We're bidding on a framework tender from a group of public rail operators. Their workshops want floor-standing six-axis robot arms to move brake and bogie parts between washers, test benches and pallets. Plan on 200 arms a year. Each has to carry 30 kg, gripper included, with the wrist 3,020 mm out from the main turning axis. Count on the load's centre being up to 120 mm in front of the tool face and 80 mm off its axis. It should swing at least 140° to each side, turn at 75°/s or more in the three main joints and 200°/s in the wrist, and come back to a spot within ±0.1 mm. They run two shifts.

The workshop cranes lift one tonne, so the whole arm has to stay under that. Its foot, plugs on the robot included, has to stand on a 900 mm square of concrete. Grippers are already bought, so the tool face must be ISO 9409-1-80-6-M8. The wrist works in spray and needs IP54; the rest sees oily dust. Air and 24 V signals for the gripper must come up through the arm to a point past the moving shoulder. The control cabinet is a separate job, so end the arm at sockets on its foot.

The tender is strict on safety and upkeep. If the power goes, the arm must hold where it is. If the control fails, the three main joints must be stopped mechanically, from full speed with full load at full stretch. The operators' own fitters must be able to change any motor without separating the links. Some depots will ask for a heavier-load version later, so leave us a way to build one on the same lower half.

The designer's answer:

## What 30 kg at 3,020 mm asks of each joint

I place the tool face 135 mm ahead of the wrist centre. The load's centre then lies 255 mm ahead and 80 mm aside, 267 mm from J5: 294 N × 0.267 m = 79 N m, and about 84 with the hand's own weight. At full stretch the load puts 294 N × 2.985 m = 880 N m on the shoulder. The links add about 3,300, an estimate until they are weighed.

| Joint | Load at rest, N m | Rated, N m | What sets the rating |
|---|---|---|---|
| J1 | none | 1,960 | reducer |
| J2 | about 4,200 | 4,900 | reducer; motor gives 35 × 209 × 0.8 = 5,850 |
| J3 | about 1,100 | 1,558 | motor, 9.5 × 205 × 0.8 |
| J4 | about 84 | 122 | motor, 2.39 × 73.3 × 0.7 |
| J5 | about 84 | 96 | reducer |
| J6 | 24 | 39 | reducer |

J1 only accelerates. With roughly 1,300 kg m² stretched out, its 4,900 N m peak would reach 89°/s in about 0.4 s, if the motor holds that torque up to its top speed.

## Where the reach and the drives go

The shoulder stands 290 mm ahead of J1, the upper arm is 1,220 mm long, and the forearm gives √(275² + 1,485²) = 1,510 mm. Together that is 3,020 mm.

| Choice | Taken | Alternative, and why it loses |
|---|---|---|
| J3 drive | in the elbow | At the shoulder, with a parallel rod: saves 34.6 kg × 9.81 × 1.22 m = 414 N m at J2, which J2 can carry anyway. One rod cannot pass its dead points, so J3 would lose its 190° swing |
| Arm's weight | carried by J2's reducer | Spring balancer: not needed at 86% of the rating |
| J1 motor | beside the axis, through a gear pair | On the axis: blocks the 50 mm cable way, and cables outside would wind round the turret |
| J5, J6 motors | in the wrist fork | Behind the elbow, on nested shafts: the motors cost J3 only 65 N m, 4% of its rating, while the shafts would fill the forearm |

## A shoulder held from one side

J2's motor, reducer and upper arm share one axis. The reducer's angular-contact pair is the only bearing, so no second bearing bore has to line up with it. Twelve M16 screws hold the arm. At about 130 kN each, friction carries 12 × 130 kN × 0.15 × 0.096 m = 22 kN m, against a 12.25 kN m peak.

The arm bows out past the shoulder, and the elbow housing reaches back across, so the forearm lies in J1's plane. Its box is about 234 × 182 mm with 12 mm walls. Stiffness matters more than strength here: picking up the load bends the box by about 0.2 mm at the tool (700 N m × 1.22 m ÷ EI × 2.4 m).

Two bolted brackets with 36 mm eyes stand at the back of the turret. They are the way to the heavier version, whose balancer can hang there. At 30 kg they stay empty.

## A forearm on its own bearing

The forearm hangs on a crossed roller bearing, 115 × 240 × 28 mm. It sees 750 to 800 N m at rest and about 3,100 at J3's peak, and bears 12,000. J4's strain-wave unit therefore only turns the forearm. A shim ground to the measured gap keeps thrust off it.

The tube has 8 mm walls. At its root, 134 mm across, 700 N m gives about 7 MPa.

## Two motors in a narrow wrist

J5 and J6 each drive a belt under a side cover. J6 continues through mitre gears to a unit behind the tool flange. The controller must cancel the J6 turn that J5 causes. The hand is carried in both cheeks: by the J5 unit on one side, and on the other by a ball bearing whose outer ring floats, so the two don't fight.

## Stopping without the controller

Cast lugs meet polyurethane buffers 1° past each range. Estimated forces are 150 kN at J1, 148 at J2 and 55 at J3. A motor that a failed control still drives adds to them; buffers, lugs and seats must be sized for that too. The torque passes from link to link beside that joint's gears, which carry only what slows the motor's rotor. The joint's main bearings take the sideways reaction, and the reducers further out take the jolt of stopping the links beyond them; both must be worked out against the makers' shock ratings, then tested.

On J1, four M12 screws in shear would see 150,000 ÷ (4 × 84) = 446 MPa. The steel stop block therefore stands in a 19 mm deep pocket, which takes the push at about 100 MPa of contact pressure. The pocket's 33 mm wall sees about 98 MPa in bending (150,000 × 9.5 ÷ (80 × 33² ÷ 6)) and 57 in shear, together some 140 (√(98² + 3 × 57²)). Grey iron cracks instead of yielding and would have little margin there, so the base is cast in ductile iron, at a higher price; 140 MPa is less than half its yield.

J2's stop puts 148 kN × 0.224 m = 33 kN m into the turret, and through J1's main bearings into the base; whether they bear it must be worked out from their moment rating; if they don't, J1 needs a larger reducer. Eight M20 anchors hold the foot; taken about its middle, with the arm over a corner, that moment alone pulls the furthest two with about 21 kN each (33 × 0.39 ÷ 0.62). Each workshop's concrete must be checked for that pull, and for J1's twist of 150 × 0.275 = 41 kN m, before the arm is bolted down.

## Cables through the turning joints

The harness lies in a slack loop in the base, rises through J1 and passes J2 and J3 in an outside conduit. Wrist leads run through J4's hollow drive and twist over 1.4 m, through a liner and a smooth guide tube. Air and 24 V end on the elbow's round lid, and a threaded boss on the forearm takes a hose clip.

## Materials and processes at 200 a year

Sand casting, laser cutting and machining suit this volume. Castings get 2° of draft, 1.2° on large end faces, and about 4 mm on machined faces; the covers get 2 mm, and more draft on most.

| Pieces | Material | Process |
|---|---|---|
| Brackets | grey iron | sand cast, milled |
| Base | ductile iron, the turret's grade | sand cast, milled |
| Turret, upper arm, elbow | ductile iron, 320 MPa yield up to 30 mm thick | cored sand casting, milled |
| Forearm, fork, wrist body | A356, T6 | cored sand casting, milled |
| Covers | A356 | sand cast, joint face milled |
| Input pinions | 16MnCr5 | turned, hobbed, case-hardened, ground |
| Centre gear and wheel | 42CrMo4 | turned, hobbed, teeth induction-hardened |
| J1 stop block | 42CrMo4 | sawn, milled |
| Sleeve, shafts, wrist ring, tool flange | C45 | turned |
| Forearm adapter, bearing seat | 7075-T6 | turned |
| Lids, plates, shim | S235 | laser cut |

Motors, reducers, belts, pulleys, mitre gears, bearings, seals and buffers are bought.

## Building and servicing

The base goes on an open trestle. The turret follows with the J1 reducer under it, then the J1 motor, J2 drive, upper arm, elbow, forearm and wrist. Pilots centre the main joints, and diamond pins clock them without fighting the pilots.

J1's motor lifts off upward, and J2's and J3's come out sideways once the link is propped and the grease drained. J4's leaves through the rear. J5's and J6's leave under the wrist covers, with their plugs reached through hatches in the opposite cheek. Each brake leaves with its motor, so for these three the load is set down, and hand and gripper are propped first.

## Check against the brief

| Target | Verdict |
|---|---|
| 30 kg at 3,020 mm | Reach met. Torque is within every rating on estimated masses; J2 and J5 are the tightest, at 86 and 88%. To be tested |
| ±140° swing | Met, ±160° |
| 75 and 200°/s | Gearing gives 85 and 245°/s at the slowest joints. J2 lifting at full stretch takes 4,200 × 1.31 ÷ 0.8 = 6.9 kW at 75°/s, against its motor's 5.5, so 75°/s isn't shown there: check the motor's torque curve and duty, or fit a larger one. Two-shift heating to be tested |
| ±0.1 mm | To be tested |
| Under 1,000 kg | Met by estimate, 780 to 860 kg; to be weighed |
| 900 mm square | Met up to the sockets, about 785 × 742 mm; the cabinet's plugs must be picked to fit the 115 mm left |
| Tool face | Met: six M8 on 80 mm, 50 mm recess, 8 mm pin hole |
| IP54 wrist | Gaskets, O-rings and lip seals fitted; to be tested |
| Air and 24 V past the shoulder | Met, at the elbow |
| Holds without power | A brake on every motor; J2's must hold 4,200 ÷ 209 = 20 N m, and its rating is still to be set. To be tested |
| Mechanical stops, J1 to J3 | Not met yet: J2's post may yield, and the lugs are too near it; to be tested once strengthened |
| Motor change | Met |
| Heavier version | Brackets provided; balancer and its pivot on the arm still to be designed, J1, J2 and their stops to be worked out for the load |
| Two shifts | Not shown; reducer, belt and harness life must be worked out from the workshops' cycle |

Weak spots, all still open:
- The stop lugs are estimated at 240 to 275 MPa and J2's post at 300, against a yield of 320 in walls up to 30 mm and about 290 beyond 60 mm. The post and J2's sharp corners may pass it. That won't do for what stops a runaway arm: J2's post and the lugs must be thickened and J2's corners rounded until the sums leave a clear margin below yield, at some cost in weight and perhaps in swing. The post's sides are the buffers' seats, so a wider post also moves buffers and lugs, and their places have to be worked out again over the whole swing. The model below still has the old post and lugs, and mustn't be released until both are changed.
- J4 to J6 have no stop lugs, only controller limits, so a runaway J4 could tear the wrist leads, and J5 ram the hand into the fork. Both need stops.
- Changing J4's belt means drawing the wrist leads out first, because they pass through its loop. Plugs under the rear cover would cure it; the operators are still to be asked.
- The J3 motor's pocket has an open 6 mm weep hole, so I claim no sealing grade for the body. Against oily dust it needs a filtered drain, and J1's and J2's bare motors a set sealing grade.
- The fork's wall thins to 5.5 mm at the core's rear corners; its stress must be worked out, or the wall thickened.

design.py (build123d, millimetres) builds the pieces and their assembly, and ends with product, the parts list, where each made piece names the folder of its shop programs. Its other words: bodies: what moves as one, the first standing still; joins: how the copies of a body hold; joints: a tree, each at 0 in the pose drawn; couples: gears, screws, belts and cables; cables: drawn only; order: each copy with the way it comes from, and how far; show: about six seconds of the product at work; stands: false if it is held, hung or bolted down; mounted: what a wall, door or bench holds; yearly: how many are made in a year; spec: the ratings, loads, sizes and flows of such a product; drives: what moves each axis; tools: tool points with their payload. Part 1 of 5:

FILE: design.py
"""Six-axis handling robot, 30 kg at 3,020 mm. It faces -x; the upper arm is on the -y side."""
import math
from bisect import bisect
from collections import namedtuple
from functools import cache
from itertools import accumulate

from build123d import *


# ---------------------------------------------------------------- axes
J2_OUT, J2_UP = 290, 720  # shoulder, ahead of J1 and above the floor
ARM = 1220  # J2 to J3
OFFSET = 275  # J3 to the forearm's axis
FORE = 1485  # J3 to the wrist centre, along the forearm
HAND = 135  # wrist centre to the tool face
LEAN, TILT = 26, 35
RANGES = {"J1": (-160, 160), "J2": (-105, 60), "J3": (-75, 115), "J4": (-180, 180), "J5": (-120, 120), "J6": (-360, 360)}
SPEEDS = {"J1": 89, "J2": 85, "J3": 88, "J4": 245, "J5": 270, "J6": 337}

# ---------------------------------------------------------------- house standards
DRAFT, END_DRAFT = 2, 1.2  # on castings, and on their large end faces
STOCK = 4  # left on a casting's machined faces
BREAK = 0.3  # the programs take so much off the cut edges that a hand meets
SLIP = 0.04  # comes off a spigot or shaft
PRESS = 0.02  # interference of a bearing ring: N7 in the housing, m5 on the shaft; shafts under 40 are k5, with less
PITCHES = {3: 0.5, 4: 0.7, 5: 0.8, 6: 1, 8: 1.25, 10: 1.5, 12: 1.75, 16: 2, 14: 1.5, 20: 1.5, 25: 1.5, 30: 1.5}  # M14 and M20 to M30: fine, for plugs and glands
CLEAR = {3: 3.4, 4: 4.5, 5: 5.5, 6: 6.6, 8: 9, 10: 11, 12: 13.5, 16: 17.5, 20: 22}  # ISO 273, medium
WASHERS = {4: (4.3, 9, 0.8), 6: (6.4, 12, 1.6), 8: (8.4, 16, 1.6)}  # ISO 7089
# At zero a key drops into a pair of notches on J2, J3 and J4, a pin passes through J1 and J5, and the notches of J6 stand in line
NOTCH, J1_PIN, J1_PIN_AT, J5_PIN, J5_PIN_AT = 8, 8, [(220, -60)], 5, [(-68, 0)]
ZERO_PLUG = (8, 2, 8)  # shuts the J5 pin's hole from inside the cover: its head's diameter and height, and its stem's length
EYE, BASE_EYE = 12, 16  # threads for DIN 580 eye bolts, which lift a link or the whole robot and are then taken out
# A pilot centres each joint and a diamond pin clocks it: the pin's round half is pressed into the made piece, with the lands of the other half across the radius.
CARRIER_PIN, SMALL_PIN = (10, 24, 3), (5, 12, 1.5)  # diameter, length and width of the lands
CORD, GLAND_DEEP, GLAND_W = 3, 2.4, 4  # O-rings and their grooves
GREASE_WAY, GREASE_RING = 8, 12  # a drilled passage, and the bore of the O-ring at its joint

# ---------------------------------------------------------------- bought drives
# AC servos, rated at 3,000 rpm (180 frame: 1,500, and 3,000 at most), with a spring-applied 24 V brake and a multi-turn encoder. lengths: stator, brake, encoder.
Servo = namedtuple("Servo", "watts torque frame pilot circle screw flange shaft reach key end_screw lengths cap plug grams")
SERVOS = {
    "J1": Servo(2900, 18.6, 180, 114.3, 200, 12, 18, 35, 65, 10, 8, (140, 60, 62), 120, 28, 22000),
    "J2": Servo(5500, 35, 180, 114.3, 200, 12, 18, 35, 65, 10, 8, (225, 70, 62), 120, 28, 34000),
    "J3": Servo(3000, 9.5, 130, 110, 145, 8, 13, 22, 57, 6, 5, (150, 55, 48), 84, 20, 12500),
    "J4": Servo(750, 2.39, 80, 70, 90, 5, 7, 19, 35, 6, 0, (85, 31, 24), 60, 10, 3300),
    "J6": Servo(400, 1.27, 60, 50, 70, 4, 7, 14, 30, 5, 0, (70, 31, 24), 42, 10, 1700)}
SERVOS["J5"] = SERVOS["J4"]
MOTOR_PILOT = 3  # height of a motor's pilot
KEY_RISE = {5: 2, 6: 2.5, 10: 3}  # DIN 6885: how far a key of that width stands over its shaft
LOW_KEY_L, LOW_KEY_H, LOW_KEY_RISE, DIMPLE = 16, 3, 1.1, 0.8  # DIN 6885-3 key in the hollow J4 shaft, and the seat of the set screw opposite
# Two-stage cycloidal reducers; heights count from the carrier's output face. bolts: angles within each of the carrier's three groups.
Cycloid = namedtuple("Cycloid", "size torque od body case flange circle count screw grip carrier height bolt_circle bolts bolt "
                                "discs pins pin_circle pin throw cam post module sun planet face bore grams")
CYCLOIDS = {
    "J1": Cycloid("200C hollow", 1960, 347, 300, (15, 110), (15, 98), 322, 12, 12, 30, 260, 103, 205, (-30, -10, 10, 30), 16,
                  (36, 76), 51, 270, 8, 1.5, 38, 50, 1.5, 81, 54, 12, 66, 55600),
    "J2": Cycloid("500N", 4900, 325, 284, (14, 116), (30, 60), 305, 18, 12, 30, 240, 117, 192, (-30, -10, 10, 30), 16,
                  (38, 88), 52, 252, 8, 1.4, 48, 52, 1.5, 18, 72, 18, 0, 57200),
    "J3": Cycloid("160N", 1600, 238, 202, (14, 86), (26, 51), 220, 12, 10, 25, 166, 90, 128, (-26, 0, 26), 12,
                  (34, 68), 51, 178, 6, 1, 34, 36, 1, 18, 72, 12, 0, 22100)}
MAIN_BEARING = 13  # width of each angular-contact bearing in them
HUB_PILOT = 8  # how deep a carrier sits in its link
# Strain-wave units, 50 to 1, each with a crossed roller bearing; heights count from the flange's back.
Wave = namedtuple("Wave", "size torque peak od flange circle screw body depth face out bolt_circle bolts bolt shaft bore grams")
WAVES = {
    "J4": Wave("hollow unit 40", 137, 402, 175, 14, 158, 6, 140, 40, 30, 118, 88, 12, 6, 55, 46, (5236, 1540, 660)),
    "J5": Wave("flat unit 40 with input shaft", 96, 281, 144, 8, 136, 4, 126, 21, 36, 106, 54, 8, 6, 25, 0, (2800, 1400, 350)),
    "J6": Wave("unit 25 with input shaft", 39, 98, 110, 9, 99, 4, 86, 22, 24, 64, 37, 8, 5, 25, 0, (1050, 400, 300))}
INPUT_BEARING, INPUT_BEARINGS = (37, 7), {"J4": (), "J5": (-20, 2), "J6": (-21,)}  # the 6805 that carry the solid input shafts, and their heights
WAVE_RATIO, WAVE_SCREWS, WAVE_PILOT = 50, 12, 3
J4_INPUT_D, J4_INPUT_END, J4_INPUT_CIRCLE = 64, 48, 55
# The forearm hangs on a bolted crossed roller bearing that bears a tilt of 12,000 N m: it sees 750 at rest and 3,100 at J3's peak torque.
ROLLER_BORE, ROLLER_D, ROLLER_W, ROLLER_TRACK, ROLLER = 115, 240, 28, 178, 11.2
ROLLER_CIRCLES, ROLLER_SINK, ROLLER_PLAY = (139, 217), 8.6, 0.15  # the outer ring is clocked true to the reducer within that play, and then bolted
STUB, STUB_KEY = 15, 5  # the keyed shaft ends in the wrist
# HTD 5M belts: teeth of the motor's pulley, of the driven pulley and of the belt, and the distance of the axes.
BELTS = {"J4": (30, 44, 75, 94.34), "J5": (24, 32, 85, 142.36), "J6": (30, 32, 119, 219.99)}
BELT_PITCH, BELT_W, BELT_LAND, BELT_BACK, BELT_TOOTH = 5, 15, 0.57, 1.4, 1.7
PULLEY_W, PULLEY_HUB, PULLEY_UP = 20, 11, {"J4": 18, "J5": 23, "J6": 18}  # width over the rims, length of a hub, and the rim's height over a motor's face
PULLEY_GRIP, PULLEY_RECESS = 14, 22  # how far a driven pulley sits on its shaft, and the recess above that for a wrist pulley's end screw
MITRE_MODULE, MITRE_TEETH, MITRE_FACE = 2, 20, 9
MITRE_TOE, MITRE_SHOULDER, MITRE_END = 19, 34, 46  # from the cone's apex
MITRE_SHIM = (15, 21, 0.5)  # DIN 988; one behind each gear is picked to set the mesh
BEARINGS = {"6812": (60, 78, 10), "6808": (40, 52, 7), "6706": (30, 37, 4), "6820": (100, 125, 13), "6005": (25, 47, 12), "6002": (15, 32, 9)}
JOURNALS = {size: bore + (PRESS if bore >= 40 else PRESS / 2 if bore >= 20 else PRESS / 4) for size, (bore, _, _) in BEARINGS.items()}
HOUSINGS = {size: d - PRESS for size, (_, d, _) in BEARINGS.items()}
SLIDING = PRESS / 2  # play of a ring that floats: H7 in the housing, g6 on the shaft
LOOSE_HOUSINGS = {size: d + SLIDING for size, (_, d, _) in BEARINGS.items()}
SEALS = {60: (80, 8), 40: (62, 7), 20: (35, 7)}  # DIN 3760, by shaft; the lips are FKM, and run at up to 9.4 m/s on hardened, plunge-ground tracks
SEAL_LEADS = {60: (2.5, 7), 40: (2, 6), 20: (1.2, 3.5)}  # width and length of the 20 degree cone that leads a shaft through its lip
LEAK_W, LEAKS = 22, {"J2": (70, 130), "J3": (90, 70)}  # a channel under each lying motor lets out what passes its seal: its angle and reach
WEEP_D, WEEP_Y = 6, 52  # and a hole lets it out of the J3 motor's pocket

# ---------------------------------------------------------------- end stops
# Lugs meet polyurethane buffers just past each range, which halt the stretched arm with 30 kg from full speed, without help from brakes or the links' give.
# Links, rotor and the fall during the stroke bring J1 1,550 J, J2 1,790 J and J3 330 J, and press the buffers with 150, 148 and 55 kN.
# At half its height the J1 buffer takes 1,790 J and the J2 buffer 2,120 J, both at 165 kN, and the J3 buffer 375 J at 60 kN; lugs and seats are laid out for these forces.
# radius: of the buffers; middle: the angle between them; half: from there to the radial plane on which each is struck; back: from that plane to its seat.
Stop = namedtuple("Stop", "radius middle half back d height stud stud_l")
STOPS = {"J1": Stop(275, 0, 19, 78, 65, 55, 10, 10), "J2": Stop(224, 182, 24, 65, 65, 65, 10, 12), "J3": Stop(160, 197, 18, 30, 40, 30, 8, 10)}
OVERRUN = 1  # from the end of the range to the first touch; the link comes to rest 5 to 8 degrees further on

# ---------------------------------------------------------------- base
PLATE, PLATE_T = 640, 55
LUG_GRID, LUG_R = 546, 98
ANCHOR_NEAR, ANCHOR_FAR = 240, 312  # eight M20 anchors
BASE_TOP, PEDESTAL_R, SKIRT_R, BASE_WALL = 225, 178, 240, 13
BASE_UNDER = 192  # seat of the J1 carrier's screws
BOX_TOP, LOW_BOX_TOP = 216, 145
REAR_FACE, REAR_BOX_W = 362, 262
SIDE_FACE, SIDE_BOX_W = 280, 280
PANEL_W, PANEL_H, PANEL_T, PANEL_Z = 220, 128, 6, 134  # connector plate and battery lid
PANEL_WINDOW = (184, 100)
SOCKET_PITCH, SOCKET_HOLES, SOCKET_CUTOUT = 52, (130, 32), (112, 35)  # size 24 B heavy-duty housings, EN 175301-801
SOCKET_BACK = 22
EARTH_AT = (80, 22)  # seen from inside; the coat is masked here
EARTH_BOSS, EARTH_WASHER = (135, 50, 181), (5.3, 10, 0.6)  # the casting's own bare earth point, and the DIN 6798 toothed washers
AIR_IN, AIR_GLAND, HOSE_D, UNION_L = (-80, 0), (-74, 0), 8, 20  # the gripper's air line
LOOP, LOOP_Z, LOOP_R = [(98, 0), (98, -242), (-98, -242), (-98, -110)], 62, 80  # slack in the harness: J1 twists it over 1.2 m
J1_DRAIN_Y, J1_DRAIN_Z = -166, 203
GLAND_SIZE, GLAND_T, GLAND_PITCH, GLAND_POSTS = (178, 94), 8, 45, (160, 76)  # the plate that grips the harness against J1's twist
CORD_GRIPS = {25: (30, 30, 17, 9), 20: (25, 27, 13, 8)}  # cable glands, EN 62444, by thread: spanner, height, bore, length of thread
BOARD, BOARD_HOLES, BOARD_T, STANDOFF = (70, 50), (60, 40), 1.6, 10
BOARD_PLUGS = {"J1": (-22, 0), "J2": (22, 0), "J3": (0, 15)}
CELL_D, CELL_L, CELL_X, CLIP_FOOT = 26, 50, 72, 22
J1_STOP_X, J1_STOP, J1_STOP_FOOT, J1_STOP_SCREWS = 292, (80, 160, 96), 24, (48, 124)  # the block's length, width and height, and its screws' grid
STOP_PAD, STOP_PAD_TOP, STOP_POCKET, BUFFER_UP = (166, 226), 232, 19, 62  # the block stands in a pocket of the connector box's thickened roof

# ---------------------------------------------------------------- turret
DISC_R, DISC_TOP = 212, 388
GEAR_ROOM_TOP = 370
DECK_TOP, DECK_W = 461, 198  # seat of the J1 motor
WHEEL_MODULE, WHEEL_TEETH, WHEEL_W = 2.5, 104, 20
CENTRE_Z, CENTRE_FACE, CENTRE_SPIGOT, CENTRE_CIRCLE = 327, 16, 88, 104
SLEEVE_BORE, SLEEVE_TOP, SLEEVE_FLANGE, SLEEVE_FLANGE_T, SLEEVE_CIRCLE = 50, 396, 96, 8, 82
CIRCLIP_GROOVE, CIRCLIP_T = 57, 2  # DIN 471 for 60 mm
# Input pinions: module, width of the teeth, length of the hob's run-out, diameter of the hub
PINION_TEETH, PINION_FLOOR, PINION_GAP, KEYWAY_RELIEF = 18, 6, 5, 4
PINIONS = {"J1": (WHEEL_MODULE, 24, 24, 60), "J2": (1.5, 20, 24, 60), "J3": (1, 14, 20, 40)}
DRUM_R, DRUM_NEAR, DRUM_FAR = 187, -30, 152
J2_FACE, J2_MOTOR_Y = -33, 192  # the upper arm's hub face, and the motor's seat
LEG = [(-98, 345), (-98, 690, 20), (-450, 650), (-428, 562, 60), (-275, 432, 80), (-195, 345)]
LEG_NEAR, LEG_FAR = -5, 138
LEG_POCKETS, LEG_POCKET_W, LEG_POCKET_DEEP = [(-135, 412, 560), (-185, 412, 535), (-235, 440, 515)], 34, 32  # x, from z, to z
LEG_RECESS, LEG_WEB = [(-134, 410, 14), (-134, 616, 10), (-185, 560, 60), (-250, 534, 60), (-352, 530, 10), (-270, 460, 40), (-226, 410, 14)], 16  # on the far side
# The J1 stop's lug: a gusseted blade under a broad head that blends into disc and leg. From the side, and its halves from above and from the front.
NOSE = [(-160, 322), (-160, 388), (-215, 410, 40), (-305, 410, 30), (-309, 241, 12), (-232, 241, 12), (-203, 322)]
NOSE_W = 2 * (STOPS["J1"].back - STOPS["J1"].height)
NOSE_PLAN = [(36, -320), (62, -216, 30), (98, -180), (98, -150)]
NOSE_FRONT = [(NOSE_W / 2, 230), (NOSE_W / 2, 330, 24), (110, 336), (110, 420)]
GUSSET_PLAN, GUSSET_FRONT = [(NOSE_W / 2 - 2, -230), (80, -214), (80, -190)], [(NOSE_W / 2 - 2, 262), (58, 335)]  # inside the buffers' path
NOSE_POCKET, NOSE_POCKET_Y = (54, 34, 16, -248, 361), (-14, 60)  # cores the head out from the far side
HORN_X, HORN_FOOT, HORN_Y = 205, 392, {"near": -262, "far": 45}
SHELF_W, SHELF_UNDER, SHELF_TOP, SHELF_Y = 164, 340, 406, (-306, 92)
HORN_SCREWS = (64, 34, 21)  # grid, and its shift outward, clear of the J1 reducer and its O-ring
# Horns, up from their foot: height, front, back, half thickness, fullness.
HORNS = {"near": [(-STOCK, -78, 78, 39, 5), (60, -60, 92, 33, 5), (200, 4, 126, 28, 5), (325, 56, 152, 27, 4), (362, 72, 146, 27, 4), (384, 98, 126, 22, 3)],
         "far": [(-STOCK, -78, 78, 35, 5), (60, -48, 78, 35, 5), (200, -22, 92, 28, 5), (325, 14, 140, 27, 4), (362, 44, 146, 27, 4), (388, 88, 124, 22, 3)]}
HORN_BLEND, HORN_BLEND_UP, HORN_BLEND_W = 86, 130, 112  # each foot sweeps inward, so that the two make a saddle
EYE_X, EYE_Z, EYE_D, EYE_BORE, EYE_LONG = 110, 343, 64, 36, 58
J2_STOP_Y, J2_STOP_TOP = -68, -103  # the buffers' middle, and the end of their cast post
J2_POST = [(194, -26, 6), (266, -54, 6), (266, 54, 6), (194, 26, 6)]  # out from J2 and across
DRUM_EYE_Y, SHELF_EYE_Y = 64, -110
POST_L, POST_THREAD = 60, 14  # M6 hexagon posts
LEAD_X, LEAD_Y, LEAD_CLIP_D, LEAD_CLIP_FOOT = 120, 112, 28, 22  # clip on the cables of the J1 and J2 motors
BRACKET_R, BRACKET_ANGLE, BRACKET_W, BRACKET_H, BRACKET_FOOT, BRACKET_T = 135, -35, 76, 94, 44, 5
CONDUIT_D, CONDUIT_UP, FITTING_BORE, FITTING_L, FITTING_HOLES = 52, 56, 44, 48, 58
# At each end of the conduit the fitting's screws wedge a slit rubber cone shut on the harnesses and the hose; its neck lines the hole behind
GRIP_CONE, GRIP_L, GRIP_NECK, GRIP_SQUEEZE, CONDUIT_END = (52, 46), 22, 12, 0.8, 26
HARNESS = {"power": (16, 9, 0), "signal": (12, -10, 0), "air": (HOSE_D, 0, 14)}  # their diameters, and places in it

# ---------------------------------------------------------------- upper arm: distance from J2, outer y, inner y, half width, fullness
ARM_ROWS = [(-177, -108, -48, 22, 3.5), (-165, -116, -44, 68, 4), (-126, -138, -42, 126, 4), (-68, -168, -42, 165, 4), (0, -200, -42, 178, 4),
            (90, -240, -46, 168, 4.2), (215, -278, -74, 145, 4.6), (410, -310, -110, 127, 5), (640, -328, -146, 117, 5), (880, -326, -162, 112, 5),
            (1070, -308, -162, 112, 4.6), (1220, -278, -158, 116, 4), (1264, -263, -158, 107, 4), (1302, -248, -158, 82, 4), (1327, -236, -160, 44, 4),
            (1335, -230, -164, 16, 3.5)]
ARM_WALL, ARM_HOLLOW = 12, (85, 1145)
J3_FACE = -150
# Hubs: radius, how far the round boss runs, radius of the pocket, its floor below the face, height of its ribs.
HUBS = {"J2": (185, 52, 122, 37, 42), "J3": (122, 40, 84, 31, 34)}
RIB_T, RIB_ENDS = 16, {"J2": (150, 74, 74), "J3": (98, 58, 58)}  # the ribs climb to these heights at the pocket's wall
CORE_HOLES, CORE_HOLE_D, CORE_PRINT, ARM_LID_D, ARM_LID_CIRCLE, ARM_LID_T = (450, 850), 96, 120, 124, 111, 2
CLAMPS, CLAMP_UP, CLAMP_HOLES, CLAMP_W, CLAMP_FOOT = (325, 925), 32, 78, 40, 16
# The flute under the conduit: distance from J2, depth, and half width of the oval that forms it.
FLUTE, FLUTE_CORE = [(360, 2, 14), (372, 5, 38), (400, 9, 56), (450, 11, 62), (540, 11, 62), (630, 11, 62), (720, 11, 62), (800, 11, 62), (850, 9, 56), (878, 5, 38), (890, 2, 14)], 70
SERVICE_AT, SERVICE_GRID = 1015, 80  # four M8 for a valve block, on spacers
J2_LUG, J2_LUG_W = [(150, -34), (258, -STOCK, 4), (258, 9, 14), (124, 136)], 70  # out from J2, and behind the face that strikes
J2_STOP_FACE = (84, 30, 11, HUBS["J2"][0] + 43, -15)  # what is milled away before that face; a pad in the hollow keeps the wall whole behind the front one
J3_STOP_Y, J3_STOP_TOP, J3_POST, J3_POST_WALL = -124, -101, (131, 183, -82), 30  # the post: from and to below J3, and its front end

# ---------------------------------------------------------------- elbow, from J3
BARREL_R, BARREL_FRONT, BARREL_REAR = 132, -240, 100
ELBOW_R, ELBOW_NEAR, ELBOW_FAR, ELBOW_WALL = 131, -147, 135, 10
J3_MOTOR_Y = 30
NECK_ROWS = [(-10, -118, 114, 100, 4), (60, -184, 106, 103, 4.5), (130, -214, 94, 106, 4.5), (200, -226, 90, 107, 4), (270, -230, 90, 104, 4)]
J3_LUG = [(112, -40), (126, -34), (139, -STOCK, 5), (186, -STOCK, 7), (186, 9, 7), (110, 48)]  # out from J3, and behind the face that strikes, at the parting
J3_SADDLE_R = 146  # the rim is thickened from lug to lug
# The hollow in the front of the neck: where it lies, how far it looks down, its length and width, and its depth.
SCOOP_AT, SCOOP_TILT, SCOOP, SCOOP_DEEP = (-186, -24, 63), 32, (96, 72), 18
PORT_X, PORT_Z, PORT_Y = -135, 135, 112  # conduit on the near side, harness plugs on the far side
PORT_WINDOW, JUNCTION_HOLES = 62, 76
LID_X, LID_Z, LID_D, LID_CIRCLE, LID_T, LID_HOLE_D = -102, 262, 80, 67, 5, 52
HATCH_X, HATCH_Y, HATCH_Z = -6, 130, 202  # on the far side a hand reaches the J4 motor's plugs, under a lid like those of the upper arm
AIR_OUT, TOOL_SOCKET, ELBOW_EYE_X = (-15, 0), (12, 0), -178  # outlets for the gripper on the elbow's small round lid, and a lifting point
J4_SEAT, J4_RECESS, J4_WALL, CABLE_HOLE_Y, CABLE_HOLE_D = -180, 190, 24, 64, 32
DRIVE_SHAFT_D, DRIVE_SHAFT_BORE, LINER_D, LINER_WALL, LINER_END = 44, 33, 31, 2, 140
ADAPTER_D, ADAPTER_FRONT, ADAPTER_CIRCLE, ADAPTER_T, ADAPTER_SHOULDER, BELL_GRIP = 222, -274, 196, 22, 164, 16
J4_SHIM_T = 1.8  # ground to the gap that is measured, so that the forearm's bearing puts no thrust on the reducer
MOTOR_PLATE_T, SLIDE_IN, SLIDE_OUT = 5, 1, 3  # a motor slides in to take its belt, and out to tension it
MOTOR_PLATES = {80: (24, 97, 10), 60: (22, 80, 20)}  # by frame: the slots' grid, and its shift toward the driven pulley

# ---------------------------------------------------------------- forearm (ahead of J3) and wrist (behind its centre)
BELL_START, BELL_R, BELL_END, TUBE_ROOT_R, TUBE_TIP_R, TUBE_WALL = 243, 125, 385, 67, 52, 8
TUBE_SWELL = [(810, 56), (880, 61)]  # the tube's waist, and the shoulder that it blends into
TUBE_BOSS_X, TUBE_BOSS_UP, HOSE_BOSS_X, HOSE_BOSS_UP = 890, 70, 540, 73
GUIDE_D, GUIDE_WALL, GUIDE_IN = 32, 2.4, (18, 6)  # the smooth tube round the wrist's cables, and how far it enters adapter and ring
WRIST_LEADS = [(8, -5, 5), (6, -5, -5), (8, 5, -5), (6, 5, 5)]  # their diameters, and places in it
RING_FROM, RING_TO, RING_D = 298, 320, 132
RING_SPIGOT, RING_SPIGOT_H, RING_GROMMET, TIP_CIRCLE, TIP_LONG = 62, 5, 300, 84, 26
NECK_CIRCLE, NECK_LEAN, RING_CONE = 122, 10, 12  # the wrist's screws lean out from a cone on the ring's back, so that a driver clears the tube
CHEEK = [(0, 0, 82), (212, 0, 58)]
FORK_GAP, FORK_FLOOR, FORK_SIDE, FORK_RIM, FORK_WALL = 57, 75, 94, 9, 7
BRIDGE = [(-120, -100), (126, -100), (93, -42, 20), (92, 0), (93, 42, 20), (126, 100), (-120, 100)]  # room for the hand to tilt
J5_SEAT, FORK_CORE_D = 68, 109  # both cheeks are cored to that size, and bored in line from the reducer's side
# Under each cover a hatch opens on the plugs of the motor that hangs from the other side: the circles in its corners
HATCHES = {"J5": [(119, 19, 7), (166, 19, 7), (166, 45, 7), (119, 50, 7)], "J6": [(201, -38, 7), (232, -29, 12), (232, 29, 12), (201, 38, 7)]}
BODY_R, BODY_SIDE, BODY_BORE, BODY_WEB, NOSE_R, NOSE_FACE = 74, 54, 68, 30, 56, 95
SEAT_CIRCLE, SEAT_RING_Z, RETAINER_T = 83, 47, 3
# The mitre gears' room holds 520 cm3 and takes 350 cm3 of grease by measure, through the lower port; a valve in the upper one lets the warm air out
MITRE_PORT_X, MITRE_PORT_Z, VENT_THREAD, VENT_L = 10, 70, 14, 12
CROSS_D, CROSS_SEAL_Z = 20, 57  # the cross shaft under its lip seal, and the shoulder that the seal stands on
J5_FACE_RING, J6_RING_Z = 90, -12  # O-rings on the J5 unit's output face, outside its screws and dowel, and on the J6 unit's spigot
FLANGE_D, FLANGE_CIRCLE, FLANGE_RECESS, FLANGE_RECESS_DEEP = 100, 80, 50, 6  # ISO 9409-1-80-6-M8
GASKET_T, GASKET_SET = 1, 0.85  # as cut, and as squeezed
COPPER_T = 1
COVER_WALL, COVER_FLANGE, COVER_STOCK = 5, 4, 2


# ================================================================ planes, patterns and features
def at_x(x, y=0, z=0, way=1):
    return Plane((x, y, z), x_dir=(0, 1, 0), z_dir=(way, 0, 0))


def at_y(y, x=0, z=0, way=1):
    return Plane((x, y, z), x_dir=(1, 0, 0), z_dir=(0, way, 0))


def at_z(z, x=0, y=0, way=1):
    return Plane((x, y, z), x_dir=(1, 0, 0), z_dir=(0, 0, way))


def polar(radius, angle):
    return radius * math.cos(math.radians(angle)), radius * math.sin(math.radians(angle))


def ring(circle, count, start=0):
    return [polar(circle / 2, start + 360 * k / count) for k in range(count)]


def corners(w, h, x=0, y=0):
    return [(x + i * w / 2, y + j * h / 2) for i, j in ((1, 1), (-1, 1), (-1, -1), (1, -1))]


def oblong(w, h, r, x=0, y=0):
    """A rounded rectangle, as the circles in its corners."""
    return [(*p, r) for p in corners(w - 2 * r, h - 2 * r, x, y)]


def grown(circles, by):
    return [(x, y, r + by) for x, y, r in circles]


def swung(angle, points, side=1):
    """Points (x, y, ...) turned about the origin; side -1 mirrors them first."""
    c, s = polar(1, angle)
    return [(c * x - s * side * y, s * x + c * side * y, *rest) for x, y, *rest in points[::side]]


def mirrored(half):
    """Points (x, y, ...), and back through their mirror images at -x."""
    return half + [(-x, *rest) for x, *rest in half[::-1]]


def band(circles):
    """The arcs (start, middle, end) of a taut band round circles (x, y, r) that are listed anticlockwise."""
    normals = [math.degrees(math.atan2(b[1] - a[1], b[0] - a[0]) - math.acos((a[2] - b[2]) / math.dist(a[:2], b[:2])))
               for a, b in zip(circles, circles[1:] + circles[:1])]
    arcs = []
    for k, (x, y, r) in enumerate(circles):
        start, sweep = normals[k - 1], (normals[k] - normals[k - 1]) % 360
        arcs.append([(x + u, y + v) for u, v in (polar(r, start + sweep * f) for f in (0, 0.5, 1))])
    return arcs


def outline(plane, circles):
    """Sketch of that band."""
    with BuildSketch(plane) as sketch:
        if len(circles) == 1:
            with Locations(circles[0][:2]):
                Circle(circles[0][2])
        else:
            arcs = band(circles)
            with BuildLine():
                for arc, following in zip(arcs, arcs[1:] + arcs[:1]):
                    ThreePointArc(*arc)
                    Line(arc[2], following[0])
            make_face()
    return sketch.sketch


def polygon(plane, points):
    """Sketch through points (x, y) or, with a rounded corner, (x, y, radius)."""
    area = sum(a[0] * b[1] - a[1] * b[0] for a, b in zip(points, points[1:] + points[:1]))
    with BuildSketch(plane) as sketch:
        Polygon(*[p[:2] for p in points[::1 if area > 0 else -1]], align=None)
        for x, y, radius in (p for p in points if len(p) == 3):
            fillet(sketch.vertices().sort_by_distance((x, y, 0))[0], radius)
    return sketch.sketch


def turned(plane, profile, mode=Mode.ADD):
    """Revolves a half section of (radius, height) about the plane's normal."""
    half = Plane(plane.origin, x_dir=plane.x_dir, z_dir=-plane.y_dir)
    return revolve(polygon(half, profile), Axis(plane.origin, plane.z_dir), mode=mode)


def draft_ends(plane, low, high, reach, pull):
    """Trims what is being built to lie between two heights, with both ends sloping away from the parting."""
    lean = reach * math.tan(math.radians(END_DRAFT))
    across = Plane(plane.origin, x_dir=pull, z_dir=Vector(pull).cross(plane.z_dir))
    wedge = [(0, low), (reach, low + lean), (reach, high - lean), (0, high), (-reach, high - lean), (-reach, low + lean)]
    extrude(polygon(across, wedge), amount=reach, both=True, mode=Mode.INTERSECT)


def lying(plane, profile, pull=(0, 1, 0)):
    """A round body whose axis lies in the parting."""
    with BuildPart() as body:
        turned(plane, profile)
        draft_ends(plane, profile[0][1] + 0.5, profile[-1][1] - 0.5, max(p[0] for p in profile) + 5, pull)
    add(body.part)


def rod(plane, d, start, end, points=((0, 0),), mode=Mode.ADD):
    with BuildSketch(plane.offset(start)) as circles:
        with Locations(*points):
            Circle(d / 2)
    return extrude(circles.sketch, amount=end - start, dir=plane.z_dir, mode=mode)


def drawn(sketch, *reaches, draft=DRAFT, edge=0, mode=Mode.ADD):
    """Extrudes a sketch from the parting with draft, to one side or both, and rounds the far edges."""
    for reach in reaches:
        face = sketch.face() if reach > 0 else -sketch.face()
        way = face.normal_at()
        block = Solid.extrude(face, way * abs(reach))
        block = block.draft([f for f in block.faces() if abs(f.normal_at().dot(way)) < 0.5], Plane(face), draft)
        add(block.fillet(edge, block.faces().sort_by(Axis((0, 0, 0), way))[-1].edges()) if edge else block, mode=mode)


# A milled recess, depth below its plane; above: metal that is cleared over the plane; cored: what is open already; lead: chamfer of a fit.
Cut = namedtuple("Cut", "name plane circles depth above cored lead", defaults=(0, 0, 0))
# Holes, depth below their plane; kind: "drill" (through), "tap", "tap through", "ream" or "spot" (flat bottomed).
Holes = namedtuple("Holes", "name plane points d depth kind above", defaults=("drill", 0))


def seat(name, plane, d, depth, above=0, cored=0, lead=0):
    return Cut(name, plane, [(0, 0, d / 2)], depth, above, cored, lead)


def zero_notch(plane, radius, angle):
    return Cut("zero notch", plane, [(*polar(r, angle), NOTCH / 2) for r in (radius - 1, radius + NOTCH)], NOTCH)


def seated_thread(name, plane, d, depth, face, above, points=((0, 0),), kind="tap"):
    """Tapped holes under spot faces."""
    return [Holes(f"{name} seat", plane, points, face, 0, "spot", above), Holes(f"{name} thread", plane, points, d, depth, kind)]


def tap_drill(holes):
    """Diameter and depth of the hole under a thread."""
    pitch = PITCHES[holes.d]
    return holes.d - pitch, holes.depth + 3 * pitch


def removed(f):
    """The metal that a recess or a pattern of holes takes away."""
    with BuildPart() as chips:
        if isinstance(f, Holes):
            rod(f.plane, f.d, -f.depth, f.above, f.points)
            if f.kind == "tap":
                d, depth = tap_drill(f)
                rod(f.plane, d, -depth, -f.depth, f.points)
        elif f.lead:
            r = f.circles[0][2]
            turned(f.plane, [(0, -f.depth), (r, -f.depth), (r, -f.lead), (r + f.lead, 0), (0, 0)])
        else:
            extrude(outline(f.plane.offset(-f.depth), f.circles), amount=f.depth + f.above, dir=f.plane.z_dir)
    return chips.part


def machine(features):
    """Takes the milled recesses and then the holes out of the part that is being built."""
    for kind in (Cut, Holes):
        if chips := [removed(f) for f in features if isinstance(f, kind)]:
            add(chips, mode=Mode.SUBTRACT)


def section(x, y0, y1, high, power):
    """The outline across X at x: y0 to y1 wide, high to each side of the parting, from which it leans in; power 2 is an ellipse, 6 nearly square."""
    y, half, edges = (y0 + y1) / 2, (y1 - y0) / 2, []
    lean = min(math.tan(math.radians(DRAFT)) * high, 0.6 * half)
    turns = [k * math.pi / 400 for k in range(401)]
    rise = [abs(math.sin(t)) ** (2 / power) if 0 < k < 400 else 0 for k, t in enumerate(turns)]
    for top in (high, -high):
        fine = [Vector(x, y + (half - lean * r) * math.copysign(abs(math.cos(t)) ** (2 / power), math.cos(t)), top * r) for t, r in zip(turns, rise)]
        run = [0, *accumulate((b - a).length for a, b in zip(fine, fine[1:]))]
        spots = [(bisect(run, s := run[-1] * k / 12) - 1, s) for k in range(1, 12)]
        points = [fine[0], *(fine[i] + (fine[i + 1] - fine[i]) * ((s - run[i]) / (run[i + 1] - run[i])) for i, s in spots), fine[-1]]
        ways = [Vector(0, -lean, way * top).normalized() * (run[-1] / 12) for way in (1, -1)]
        edges.append(Edge.make_spline(points, ways, parameters=list(range(13)), scale=False))
    return Wire(edges)


def even(rows, count):
    """Rows at even steps, on curves that pass through the given ones and never overshoot them."""
    steps = [math.hypot(b[0] - a[0], max(abs(v - u) for u, v in zip(a[1:4], b[1:4]))) for a, b in zip(rows, rows[1:])]
    rates = [[(v - u) / h for u, v in zip(a, b)] for a, b, h in zip(rows, rows[1:], steps)]
    slopes = [rates[0], *([2 * p * q / (p + q) if p * q > 0 else 0 for p, q in zip(a, b)] for a, b in zip(rates, rates[1:])), rates[-1]]
    out = []
    for i in range(count):
        s, k = i * sum(steps) / (count - 1), 0
        while k < len(steps) - 1 and s > steps[k]:
            s, k = s - steps[k], k + 1
        t, h = s / steps[k], steps[k]
        out.append([(1 + 2 * t) * (1 - t) ** 2 * a + t * (1 - t) ** 2 * h * p + t * t * (3 - 2 * t) * b + t * t * (t - 1) * h * q
                    for a, b, p, q in zip(rows[k], rows[k + 1], slopes[k], slopes[k + 1])])
    return out


def lofted(plane, rows, count=20, mode=Mode.ADD):
    """A smooth body along the plane's X through rows (x, y0, y1, half height, fullness); the plane is its parting."""
    add(Solid.make_loft([plane * section(*row) for row in even(rows, count)]), mode=mode)


# ================================================================ frames of the links
ORIGIN = Location()
SHOULDER = Pos(-J2_OUT, 0, J2_UP) * Rot(0, LEAN, 0)
ELBOW = SHOULDER * Pos(0, 0, ARM)
FOREARM = ELBOW * Pos(0, 0, OFFSET)
FORK = FOREARM * Pos(-FORE, 0, 0)
WRIST = FORK * Rot(0, TILT, 0)
UPRIGHT = Plane((0, 0, 0), x_dir=(0, 0, 1), z_dir=(0, 1, 0))  # rows run up, and part at y = 0
ARM_PARTING = Plane((0, 0, 0), x_dir=(0, 0, 1), z_dir=(-1, 0, 0))

RV1, RV2, RV3 = CYCLOIDS.values()
SW4, SW5, SW6 = WAVES.values()
J1_Z, J2_Y, J3_Y = BASE_TOP - HUB_PILOT, J2_FACE - HUB_PILOT, J3_FACE - HUB_PILOT  # the carriers' output faces
TURRET_UNDER = J1_Z + RV1.flange[1]
J1_MOTOR_Y = WHEEL_MODULE * (WHEEL_TEETH + PINION_TEETH) / 2
J4_MOTOR_Z = OFFSET - BELTS["J4"][3]
TUBE_END = FORE - RING_TO
HUB_PLANES = {"J2": Plane((0, J2_Y, 0), x_dir=(0, 0, 1), z_dir=(0, 1, 0)), "J3": Plane((0, J3_Y, ARM), x_dir=(0, 0, -1), z_dir=(0, 1, 0))}
MOTOR_SEATS = {"J1": at_z(DECK_TOP, 0, J1_MOTOR_Y), "J2": at_y(J2_MOTOR_Y, -J2_OUT, J2_UP), "J3": at_y(J3_MOTOR_Y)}
# A belt's plane lies on its motor's face, with x toward the driven pulley.
BELT_PLANES = {"J4": Plane((BARREL_REAR, 0, J4_MOTOR_Z), x_dir=(0, 0, 1), z_dir=(1, 0, 0)),
               "J5": Plane((BELTS["J5"][3], FORK_FLOOR, 0), x_dir=(-1, 0, 0), z_dir=(0, 1, 0)),
               "J6": Plane((BELTS["J6"][3], -FORK_FLOOR, 0), x_dir=(-1, 0, 0), z_dir=(0, -1, 0))}


def behind(plane, distance):
    """The other side of a wall that is so thick."""
    return Plane(plane.origin - plane.z_dir * distance, x_dir=plane.x_dir, z_dir=-plane.z_dir)


def carrier_bolts(unit):
    return [polar(unit.bolt_circle / 2, group + a) for group in (60, 180, 300) for a in unit.bolts]


def carrier_dowel(unit):
    return [(-0.3 * unit.bolt_circle - unit.bore / 6, 0)]


def case_bolts(unit):
    return ring(unit.circle, unit.count, 180 / unit.count)


def wave_bolts(unit):
    return ring(unit.circle, WAVE_SCREWS, 15)


def output_bolts(unit):
    return ring(unit.bolt_circle, unit.bolts, 180 / unit.bolts)


def output_dowel(unit):
    return [((unit.bolt_circle + unit.out) // 4, 0)]


def crank_radius(unit):
    return unit.module * (unit.sun + unit.planet) / 2


def grease_way(unit):
    """Where grease that has gone through a reducer leaves its carrier: at the middle or, if that is hollow, behind a crank's bearing."""
    return [polar(crank_radius(unit), 240) if unit.bore else (0, 0)]


def grease_passage(axis, plane, depth):
    points = grease_way(CYCLOIDS[axis])
    return [Holes(f"{axis} O-ring seat", plane, points, GREASE_RING + 2 * CORD, GLAND_DEEP, "spot"), Holes(f"{axis} grease way", plane, points, GREASE_WAY, depth)]


def buffer_seats(axis, plane):
    """The two faces that a stop's buffers stand on; the plane lies across the axis, through their middles."""
    stop, seats = STOPS[axis], []
    for side in (-1, 1):
        foot, tip = (plane.from_local_coords(p) for p in swung(stop.middle + side * stop.half, [(stop.radius, -side * stop.back), (stop.radius, 0)]))
        seats.append(Plane(foot, x_dir=plane.z_dir, z_dir=tip - foot))
    return seats


def buffer_threads(axis, plane):
    stop = STOPS[axis]
    return [Holes("buffer thread", face, [(0, 0)], stop.stud, stop.stud_l + 2 * PITCHES[stop.stud], "tap") for face in buffer_seats(axis, plane)]


def buffer_rooms(axis, plane, length, width, depth, out=0, hand=1):
    """What is milled away in front of those faces; hand -1 where the plane looks against the axis."""
    stop = STOPS[axis]
    room = oblong(length, width, 11, stop.radius + out, width / 2 - stop.back)
    return [Cut("buffer seat", plane, swung(hand * stop.middle + side * stop.half, room, side), depth, 1) for side in (-1, 1)]


def strikers(axis):
    """The angles of the moving link's two stop faces, each with the side that its lug lies on."""
    stop = STOPS[axis]
    return [(stop.middle + side * (stop.half + OVERRUN) - end, side) for end, side in zip(RANGES[axis], (1, -1))]


def motor_bolts(servo):
    return ring(servo.circle, 4, 45)


def plate_slots(servo):
    w, h, shift = MOTOR_PLATES[servo.frame]
    return corners(w, h, shift)


def motor_seat(axis, wall):
    """Pilot, seal seat, shaft hole, leak channel and threads for a main motor."""
    plane, servo, hub = MOTOR_SEATS[axis], SERVOS[axis], PINIONS[axis][3]
    seal_d, seal_w = SEALS[hub]
    leak = [Cut(f"{axis} leak channel", plane, [(*polar(r, angle), LEAK_W / 2) for r in (servo.pilot / 2, reach)], MOTOR_PILOT + 2) for name, (angle, reach) in LEAKS.items() if name == axis]
    return [seat(f"{axis} motor pilot", plane, servo.pilot, MOTOR_PILOT + 2, cored=hub - 4, lead=0.8),
            seat(f"{axis} seal seat", plane.offset(-MOTOR_PILOT - 2), seal_d, seal_w + 2, cored=hub - 4, lead=0.8),
            seat(f"{axis} pinion hole", plane.offset(-MOTOR_PILOT - 4 - seal_w), hub + 6, wall - seal_w, cored=hub - 4), *leak,
            Holes(f"{axis} motor threads", plane, motor_bolts(servo), servo.screw, 1.75 * servo.screw + 1, "tap")]


def motor_window(axis, wall):
    """The opening that a belt motor hangs through, and the threads for its plate."""
    plane, servo = BELT_PLANES[axis], SERVOS[axis]
    window = oblong(servo.frame + 1 + SLIDE_IN + SLIDE_OUT, servo.frame + 1.5, 7, (SLIDE_IN - SLIDE_OUT) / 2)
    return [Cut(f"{axis} motor window", plane, window, wall + 2, cored=0.6 * servo.frame),
            Holes(f"{axis} motor plate threads", plane, plate_slots(servo), 4, wall + 2, "tap through")]


def arm_row(along):
    rows = even(ARM_ROWS, 400)
    k = bisect([row[0] for row in rows], along)
    a, b = rows[k - 1], rows[k]
    return [u + (v - u) * (along - a[0]) / (b[0] - a[0]) for u, v in zip(a, b)]


def arm_pad(along, side, sunk=3.5):
    """A flat just under the upper arm's outer (-1) or inner (1) skin, square to it to the degree."""
    k = 1 if side < 0 else 2
    slope = math.radians(round(math.degrees(math.atan2(arm_row(along + 20)[k] - arm_row(along - 20)[k], 40))))
    return Plane((0, round(arm_row(along)[k]), along), x_dir=(1, 0, 0), z_dir=(0, side * math.cos(slope), -side * math.sin(slope))).offset(-sunk)


# Covers: outline of the flange, its width, height, draft, radius of the crown's edge, screw size and places.
Cover = namedtuple("Cover", "circles rim height draft edge screw points")
CHEEK_LINE = band(grown(CHEEK, -FORK_RIM / 2))
REAR_OUTLINE = [(0, 0, 110), (0, J4_MOTOR_Z - OFFSET, 76)]
COVERS = {
    "wrist": Cover(CHEEK, 8, 31, 8, 10, 3, [*CHEEK_LINE[0], *CHEEK_LINE[1], *(tuple((u + v) / 2 for u, v in zip(CHEEK_LINE[0][k], CHEEK_LINE[1][2 - k])) for k in (0, 2))]),
    "rear": Cover(REAR_OUTLINE, 11, 96, 5, 30, 4, [p for arc in band(grown(REAR_OUTLINE, -5.5)) for p in arc]),
    "cup": Cover([(0, 0, 116)], 10, 172, DRAFT, 34, 4, ring(222, 6)),
    "hood": Cover(oblong(124, 114, 30), 10, 125, 3, 14, 4, [(57, 0), (0, 52), (-57, 0), (0, -52)])}

# ================================================================ machined faces and holes of the castings
PANEL_SCREWS = corners(PANEL_W - 16, PANEL_H - 14)
REAR_PANEL, SIDE_PANEL = at_x(REAR_FACE, 0, PANEL_Z), Plane((0, SIDE_FACE, PANEL_Z), x_dir=(-1, 0, 0), z_dir=(0, 1, 0))
ANCHORS = corners(2 * ANCHOR_NEAR, 2 * ANCHOR_FAR) + corners(2 * ANCHOR_FAR, 2 * ANCHOR_NEAR)
J1_STOP_PAD, J1_STOP_HOLES, STOP_PAD_X = at_z(STOP_PAD_TOP - STOP_POCKET, J1_STOP_X), corners(*J1_STOP_SCREWS), J1_STOP_X - 19
EARTH_SEAT = Plane(EARTH_BOSS, x_dir=(0, -1, 0), z_dir=(0, 0, -1))
(J1_WAY_X, J1_WAY_Y), = grease_way(RV1)
J1_DRAIN = at_y(J1_DRAIN_Y, J1_WAY_X, J1_DRAIN_Z, -1)
BASE_CUTS = [
    Cut("floor face", at_z(0, way=-1), [(*p, LUG_R + 6) for p in corners(LUG_GRID, LUG_GRID)], 0, STOCK + 1, cored=400),
    Holes("carrier screw seats", at_z(BASE_UNDER, way=-1), carrier_bolts(RV1), 28, 0, "spot", STOCK + 2),
    Holes("floor dowels", at_z(0, way=-1), [(s * LUG_GRID / 2, s * LUG_GRID / 2) for s in (-1, 1)], 16, 25, "ream"),
    *seated_thread("earth", EARTH_SEAT, 5, 9, 28, STOCK + 1),
    seat("top face", at_z(BASE_TOP), 2 * PEDESTAL_R + 10, 0, STOCK + 1, cored=104),
    seat("J1 carrier pilot", at_z(BASE_TOP), RV1.carrier, HUB_PILOT, cored=104, lead=1),
    Holes("J1 carrier screws", at_z(J1_Z), carrier_bolts(RV1), CLEAR[RV1.bolt], J1_Z - BASE_UNDER),
    Holes("J1 dowel", at_z(J1_Z), carrier_dowel(RV1), 10, 12, "ream"),
    *grease_passage("J1", at_z(J1_Z), J1_Z - J1_DRAIN_Z + 5),
    Holes("anchor seats", at_z(PLATE_T), ANCHORS, 39, 3, "spot", 1),
    Holes("anchors", at_z(PLATE_T - 3), ANCHORS, CLEAR[20], PLATE_T - 3),
    *seated_thread("eye bolt", at_z(PLATE_T - 3), BASE_EYE, 30, 36, 4, corners(2 * ANCHOR_FAR, 2 * ANCHOR_FAR)),
    Cut("stop pad", at_z(STOP_PAD_TOP), grown(oblong(*STOP_PAD, 8, STOP_PAD_X), 4), 0, STOCK + 1),
    Cut("stop pocket", J1_STOP_PAD.offset(STOP_POCKET), oblong(J1_STOP[0] + 24, J1_STOP[1] + 0.1, 11), STOP_POCKET),
    Holes("stop threads", J1_STOP_PAD, J1_STOP_HOLES, 12, 27, "tap through"),
    Holes("J1 zero pin", at_z(STOP_PAD_TOP), J1_PIN_AT, J1_PIN, 12, "ream"),
    *(f for name, plane in (("connector", REAR_PANEL), ("battery", SIDE_PANEL)) for f in (
        Cut(f"{name} face", plane, oblong(PANEL_W + 6, PANEL_H + 6, 11), 0, 10),
        Cut(f"{name} window", plane, oblong(*PANEL_WINDOW, 11), 3.8),
        Holes(f"{name} plate threads", plane, PANEL_SCREWS, 5, 18, "tap"))),
    *seated_thread("J1 drain", J1_DRAIN, 14, 15, 22, 12),
    Holes("J1 drain way", J1_DRAIN, [(0, 0)], GREASE_WAY, J1_WAY_Y - J1_DRAIN_Y + 5)]

J2_RIM = at_y(DRUM_NEAR, -J2_OUT, J2_UP, -1)
SHELF_PAD, DRUM_PAD = at_z(SHELF_TOP - 7, HORN_X, SHELF_EYE_Y), at_z(J2_UP + DRUM_R - 4, -J2_OUT)
J2_CASE_SEAT = Plane(SHOULDER * behind(HUB_PLANES["J2"], -RV2.flange[1]).location)
J2_STOP_PLANE = Plane((-J2_OUT, J2_STOP_Y, J2_UP), x_dir=(0, 0, 1), z_dir=(0, 1, 0))
HORN_HOLES = [(HORN_X + u, y + v) for y in HORN_Y.values() for u, v in corners(*HORN_SCREWS)]
HORN_SEAT = Plane((0, 0, SHELF_UNDER + 14), x_dir=(0, 1, 0), z_dir=(0, 0, -1))
HORN_SEATS = [(y, x) for x, y in HORN_HOLES]
BRACKET_PAD, BRACKET_HOLES = Plane(Rot(0, 0, BRACKET_ANGLE) * Pos(0, -BRACKET_R, DISC_TOP)), [(-25, 30), (25, 30)]
LEAD_PAD = at_z(DISC_TOP, LEAD_X + LEAD_CLIP_FOOT, LEAD_Y)
GREASE = {"J1": (at_z(DISC_TOP), [(30, -115), (95, -40)]), "J2": (MOTOR_SEATS["J2"], [(0, 108), (0, -108)]), "J3": (MOTOR_SEATS["J3"], [(78, 0), (-78, 0)])}

TURRET_CUTS = [
    seat("J1 face", at_z(TURRET_UNDER, way=-1), 2 * DISC_R - 12, 0, STOCK + 5, cored=RV1.body - 12),
    seat("J1 case pilot", at_z(TURRET_UNDER, way=-1), RV1.body, CENTRE_Z + CENTRE_FACE + 3 - TURRET_UNDER, cored=RV1.body - 12, lead=1),
    Holes("J1 case threads", at_z(TURRET_UNDER, way=-1), case_bolts(RV1), RV1.screw, 24, "tap"),
    Holes("horn screw seats", HORN_SEAT, HORN_SEATS, 22, 0, "spot", 40),
    Cut("J1 motor face", MOTOR_SEATS["J1"], oblong(DECK_W + 34, DECK_W + 104, 31.5, 22, 28), 0, STOCK + 6.8),
    *motor_seat("J1", 34),
    seat("sleeve seal face", at_z(DISC_TOP), 98, 0, 14, cored=56),
    seat("sleeve seal seat", at_z(DISC_TOP), SEALS[60][0], SEALS[60][1] + 1, cored=56, lead=0.8),
    seat("sleeve hole", at_z(DISC_TOP - SEALS[60][1] - 1), 66, 12, cored=56),
    *(Cut(f"{name} horn pad", at_z(HORN_FOOT, HORN_X, y), oblong(SHELF_W + 12, HORN_BLEND + 54, 12, 0, math.copysign(HORN_BLEND - 46, -y) / 2), 0, 16) for name, y in HORN_Y.items()),
    Holes("horn screws", at_z(HORN_FOOT), HORN_HOLES, CLEAR[12], HORN_FOOT - HORN_SEAT.origin.Z),
    Cut("bracket pad", BRACKET_PAD, oblong(BRACKET_W + 12, BRACKET_FOOT + 12, 11, 0, BRACKET_FOOT / 2), 0, 10),
    Holes("bracket threads", BRACKET_PAD, BRACKET_HOLES, 6, 11, "tap"),
    Holes("clip post seat", LEAD_PAD, [(0, 0)], 22, 0, "spot", 10),
    Holes("clip post thread", LEAD_PAD, [(0, 0)], 6, 12, "tap"),
    Holes("J1 grease plug seats", *GREASE["J1"], 22, 0, "spot", 10),
    Holes("J1 grease ports", *GREASE["J1"], 14, DISC_TOP - GEAR_ROOM_TOP + 1, "tap through"),
    Holes("J1 zero pin", at_z(SHELF_TOP), J1_PIN_AT, J1_PIN, SHELF_TOP - SHELF_UNDER, "ream"),
    seat("eye bolt seat", SHELF_PAD, 32, 0, 6),
    Holes("eye bolt thread", SHELF_PAD, [(0, 0)], EYE, 23, "tap"),
    Cut("eye bolt pad", DRUM_PAD, [(0, 0, 25), (0, DRUM_EYE_Y, 25)], 0, 12),  # also takes off the runner's stub
    Holes("drum eye bolt thread", DRUM_PAD, [(0, DRUM_EYE_Y)], EYE, 23, "tap"),
    seat("J2 rim", J2_RIM, 2 * DRUM_R + 8, 0, STOCK + 1, cored=RV2.od - 8),
    seat("J2 flange recess", J2_RIM, RV2.od + 3, J2_CASE_SEAT.origin.Y - DRUM_NEAR, cored=RV2.od - 8),
    seat("J2 case seat", J2_CASE_SEAT, RV2.od - 8, 0, STOCK + 1, cored=RV2.body - 12),
    seat("J2 case pilot", J2_CASE_SEAT, RV2.body, RV2.case[1] - RV2.flange[1] + 2, cored=RV2.body - 12, lead=1),
    Holes("J2 case threads", J2_CASE_SEAT, case_bolts(RV2), RV2.screw, 24, "tap"),
    *buffer_rooms("J2", behind(J2_STOP_PLANE, J2_STOP_Y - J2_STOP_TOP), 96, 26, DRUM_NEAR - J2_STOP_TOP - 2, hand=-1),
    zero_notch(J2_RIM, DRUM_R - 2, 180),
    seat("J2 motor face", MOTOR_SEATS["J2"], 276, 0, STOCK + 1, cored=56),
    *motor_seat("J2", 34),
    Holes("J2 grease ports", *GREASE["J2"], 14, 55, "tap through")]
TURRET_JIG = buffer_threads("J2", J2_STOP_PLANE)

CLAMP_PADS, CLAMP_POINTS = [arm_pad(s, -1) for s in CLAMPS], [(-CLAMP_HOLES / 2, 0), (CLAMP_HOLES / 2, 0)]
LID_PADS, ARM_LID_HOLES = [arm_pad(s, 1, 4.5) for s in CORE_HOLES], ring(ARM_LID_CIRCLE, 4, 45)
J3_STOP_PLANE = Plane((0, J3_STOP_Y, ARM), x_dir=(0, 0, 1), z_dir=(0, 1, 0))
HUB_DRAINS = {axis: behind(HUB_PLANES[axis], floor + rib + 3 - HUB_PILOT) for axis, (*_, floor, rib) in HUBS.items()}
ARM_CUTS = [
    *(f for axis, plane in HUB_PLANES.items() for unit, (radius, _, _, floor, rib) in [(CYCLOIDS[axis], HUBS[axis])] for f in (
        seat(f"{axis} hub face", plane.offset(HUB_PILOT), 2 * radius + 8, 0, STOCK + 3),
        seat(f"{axis} carrier pilot", plane.offset(HUB_PILOT), unit.carrier, HUB_PILOT, lead=1),
        Holes(f"{axis} carrier screws", plane, carrier_bolts(unit), CLEAR[unit.bolt], floor - HUB_PILOT + 3),
        Holes(f"{axis} dowel", plane, carrier_dowel(unit), 10, 12, "ream"),
        *grease_passage(axis, plane, floor + rib - HUB_PILOT),
        zero_notch(plane.offset(HUB_PILOT), radius, -90),
        Holes(f"{axis} screw seats", behind(plane, floor - HUB_PILOT), carrier_bolts(unit), 1.5 * unit.bolt + 4, 0, "spot", 6),
        *seated_thread(f"{axis} drain", HUB_DRAINS[axis], 14, 15, 22, STOCK))),
    *(Cut("stop face", HUB_PLANES["J2"].offset(HUB_PILOT), swung(angle, oblong(*J2_STOP_FACE), side), J2_LUG_W, 1) for angle, side in strikers("J2")),
    *buffer_rooms("J3", J3_STOP_PLANE.offset(J3_STOP_TOP - J3_STOP_Y), 84, 40, J3_STOP_TOP - J3_FACE + 2),
    *(f for pad in LID_PADS for f in (seat("core lid face", pad, ARM_LID_D + 4, 0, 8, cored=CORE_HOLE_D - 4), Holes("core lid threads", pad, ARM_LID_HOLES, 4, ARM_WALL + 2, "tap through"))),
    *(f for pad in CLAMP_PADS for f in (Cut("clamp pad", pad, oblong(CLAMP_HOLES + 28, CLAMP_W + 10, 11), 0, 7), Holes("clamp threads", pad, CLAMP_POINTS, 6, ARM_WALL + 5, "tap through")))]
ARM_JIG = [*buffer_threads("J3", J3_STOP_PLANE), Holes("eye bolt thread", at_z(ARM + HUBS["J3"][0], 0, J3_FACE - 16), [(0, 0)], EYE, 23, "tap", 1),
           Holes("service threads", arm_pad(SERVICE_AT, -1, -1), corners(SERVICE_GRID, SERVICE_GRID), 8, ARM_WALL + 9, "tap through")]

J3_RIM, J3_CASE_SEAT = at_y(ELBOW_NEAR, way=-1), at_y(J3_Y + RV3.flange[1], way=-1)
J4_PLANE, ELBOW_BACK = at_x(J4_SEAT, 0, OFFSET, -1), at_x(BARREL_REAR, 0, OFFSET)
CUP_SEAT, HOOD_SEAT, CONDUIT_SEAT = at_y(ELBOW_FAR), at_y(PORT_Y, PORT_X, PORT_Z), at_y(-PORT_Y, PORT_X, PORT_Z, -1)
ELBOW_LID, CABLE_HOLE = at_y(5 - BARREL_R, LID_X, LID_Z, -1), at_x(BARREL_REAR, CABLE_HOLE_Y, OFFSET)
FITTING_POINTS, JUNCTION_POINTS = corners(FITTING_HOLES, FITTING_HOLES), [(-JUNCTION_HOLES / 2, 0), (JUNCTION_HOLES / 2, 0)]
LID_HOLES, (INNER_RING_HOLES, OUTER_RING_HOLES) = ring(LID_CIRCLE, 4, 45), (ring(circle, 12, 15) for circle in ROLLER_CIRCLES)
ELBOW_FRONT, J4_HATCH = at_x(BARREL_FRONT, 0, OFFSET, -1), at_y(HATCH_Y, HATCH_X, HATCH_Z)
ROLLER_SEAT = ELBOW_FRONT.offset(-ROLLER_W)
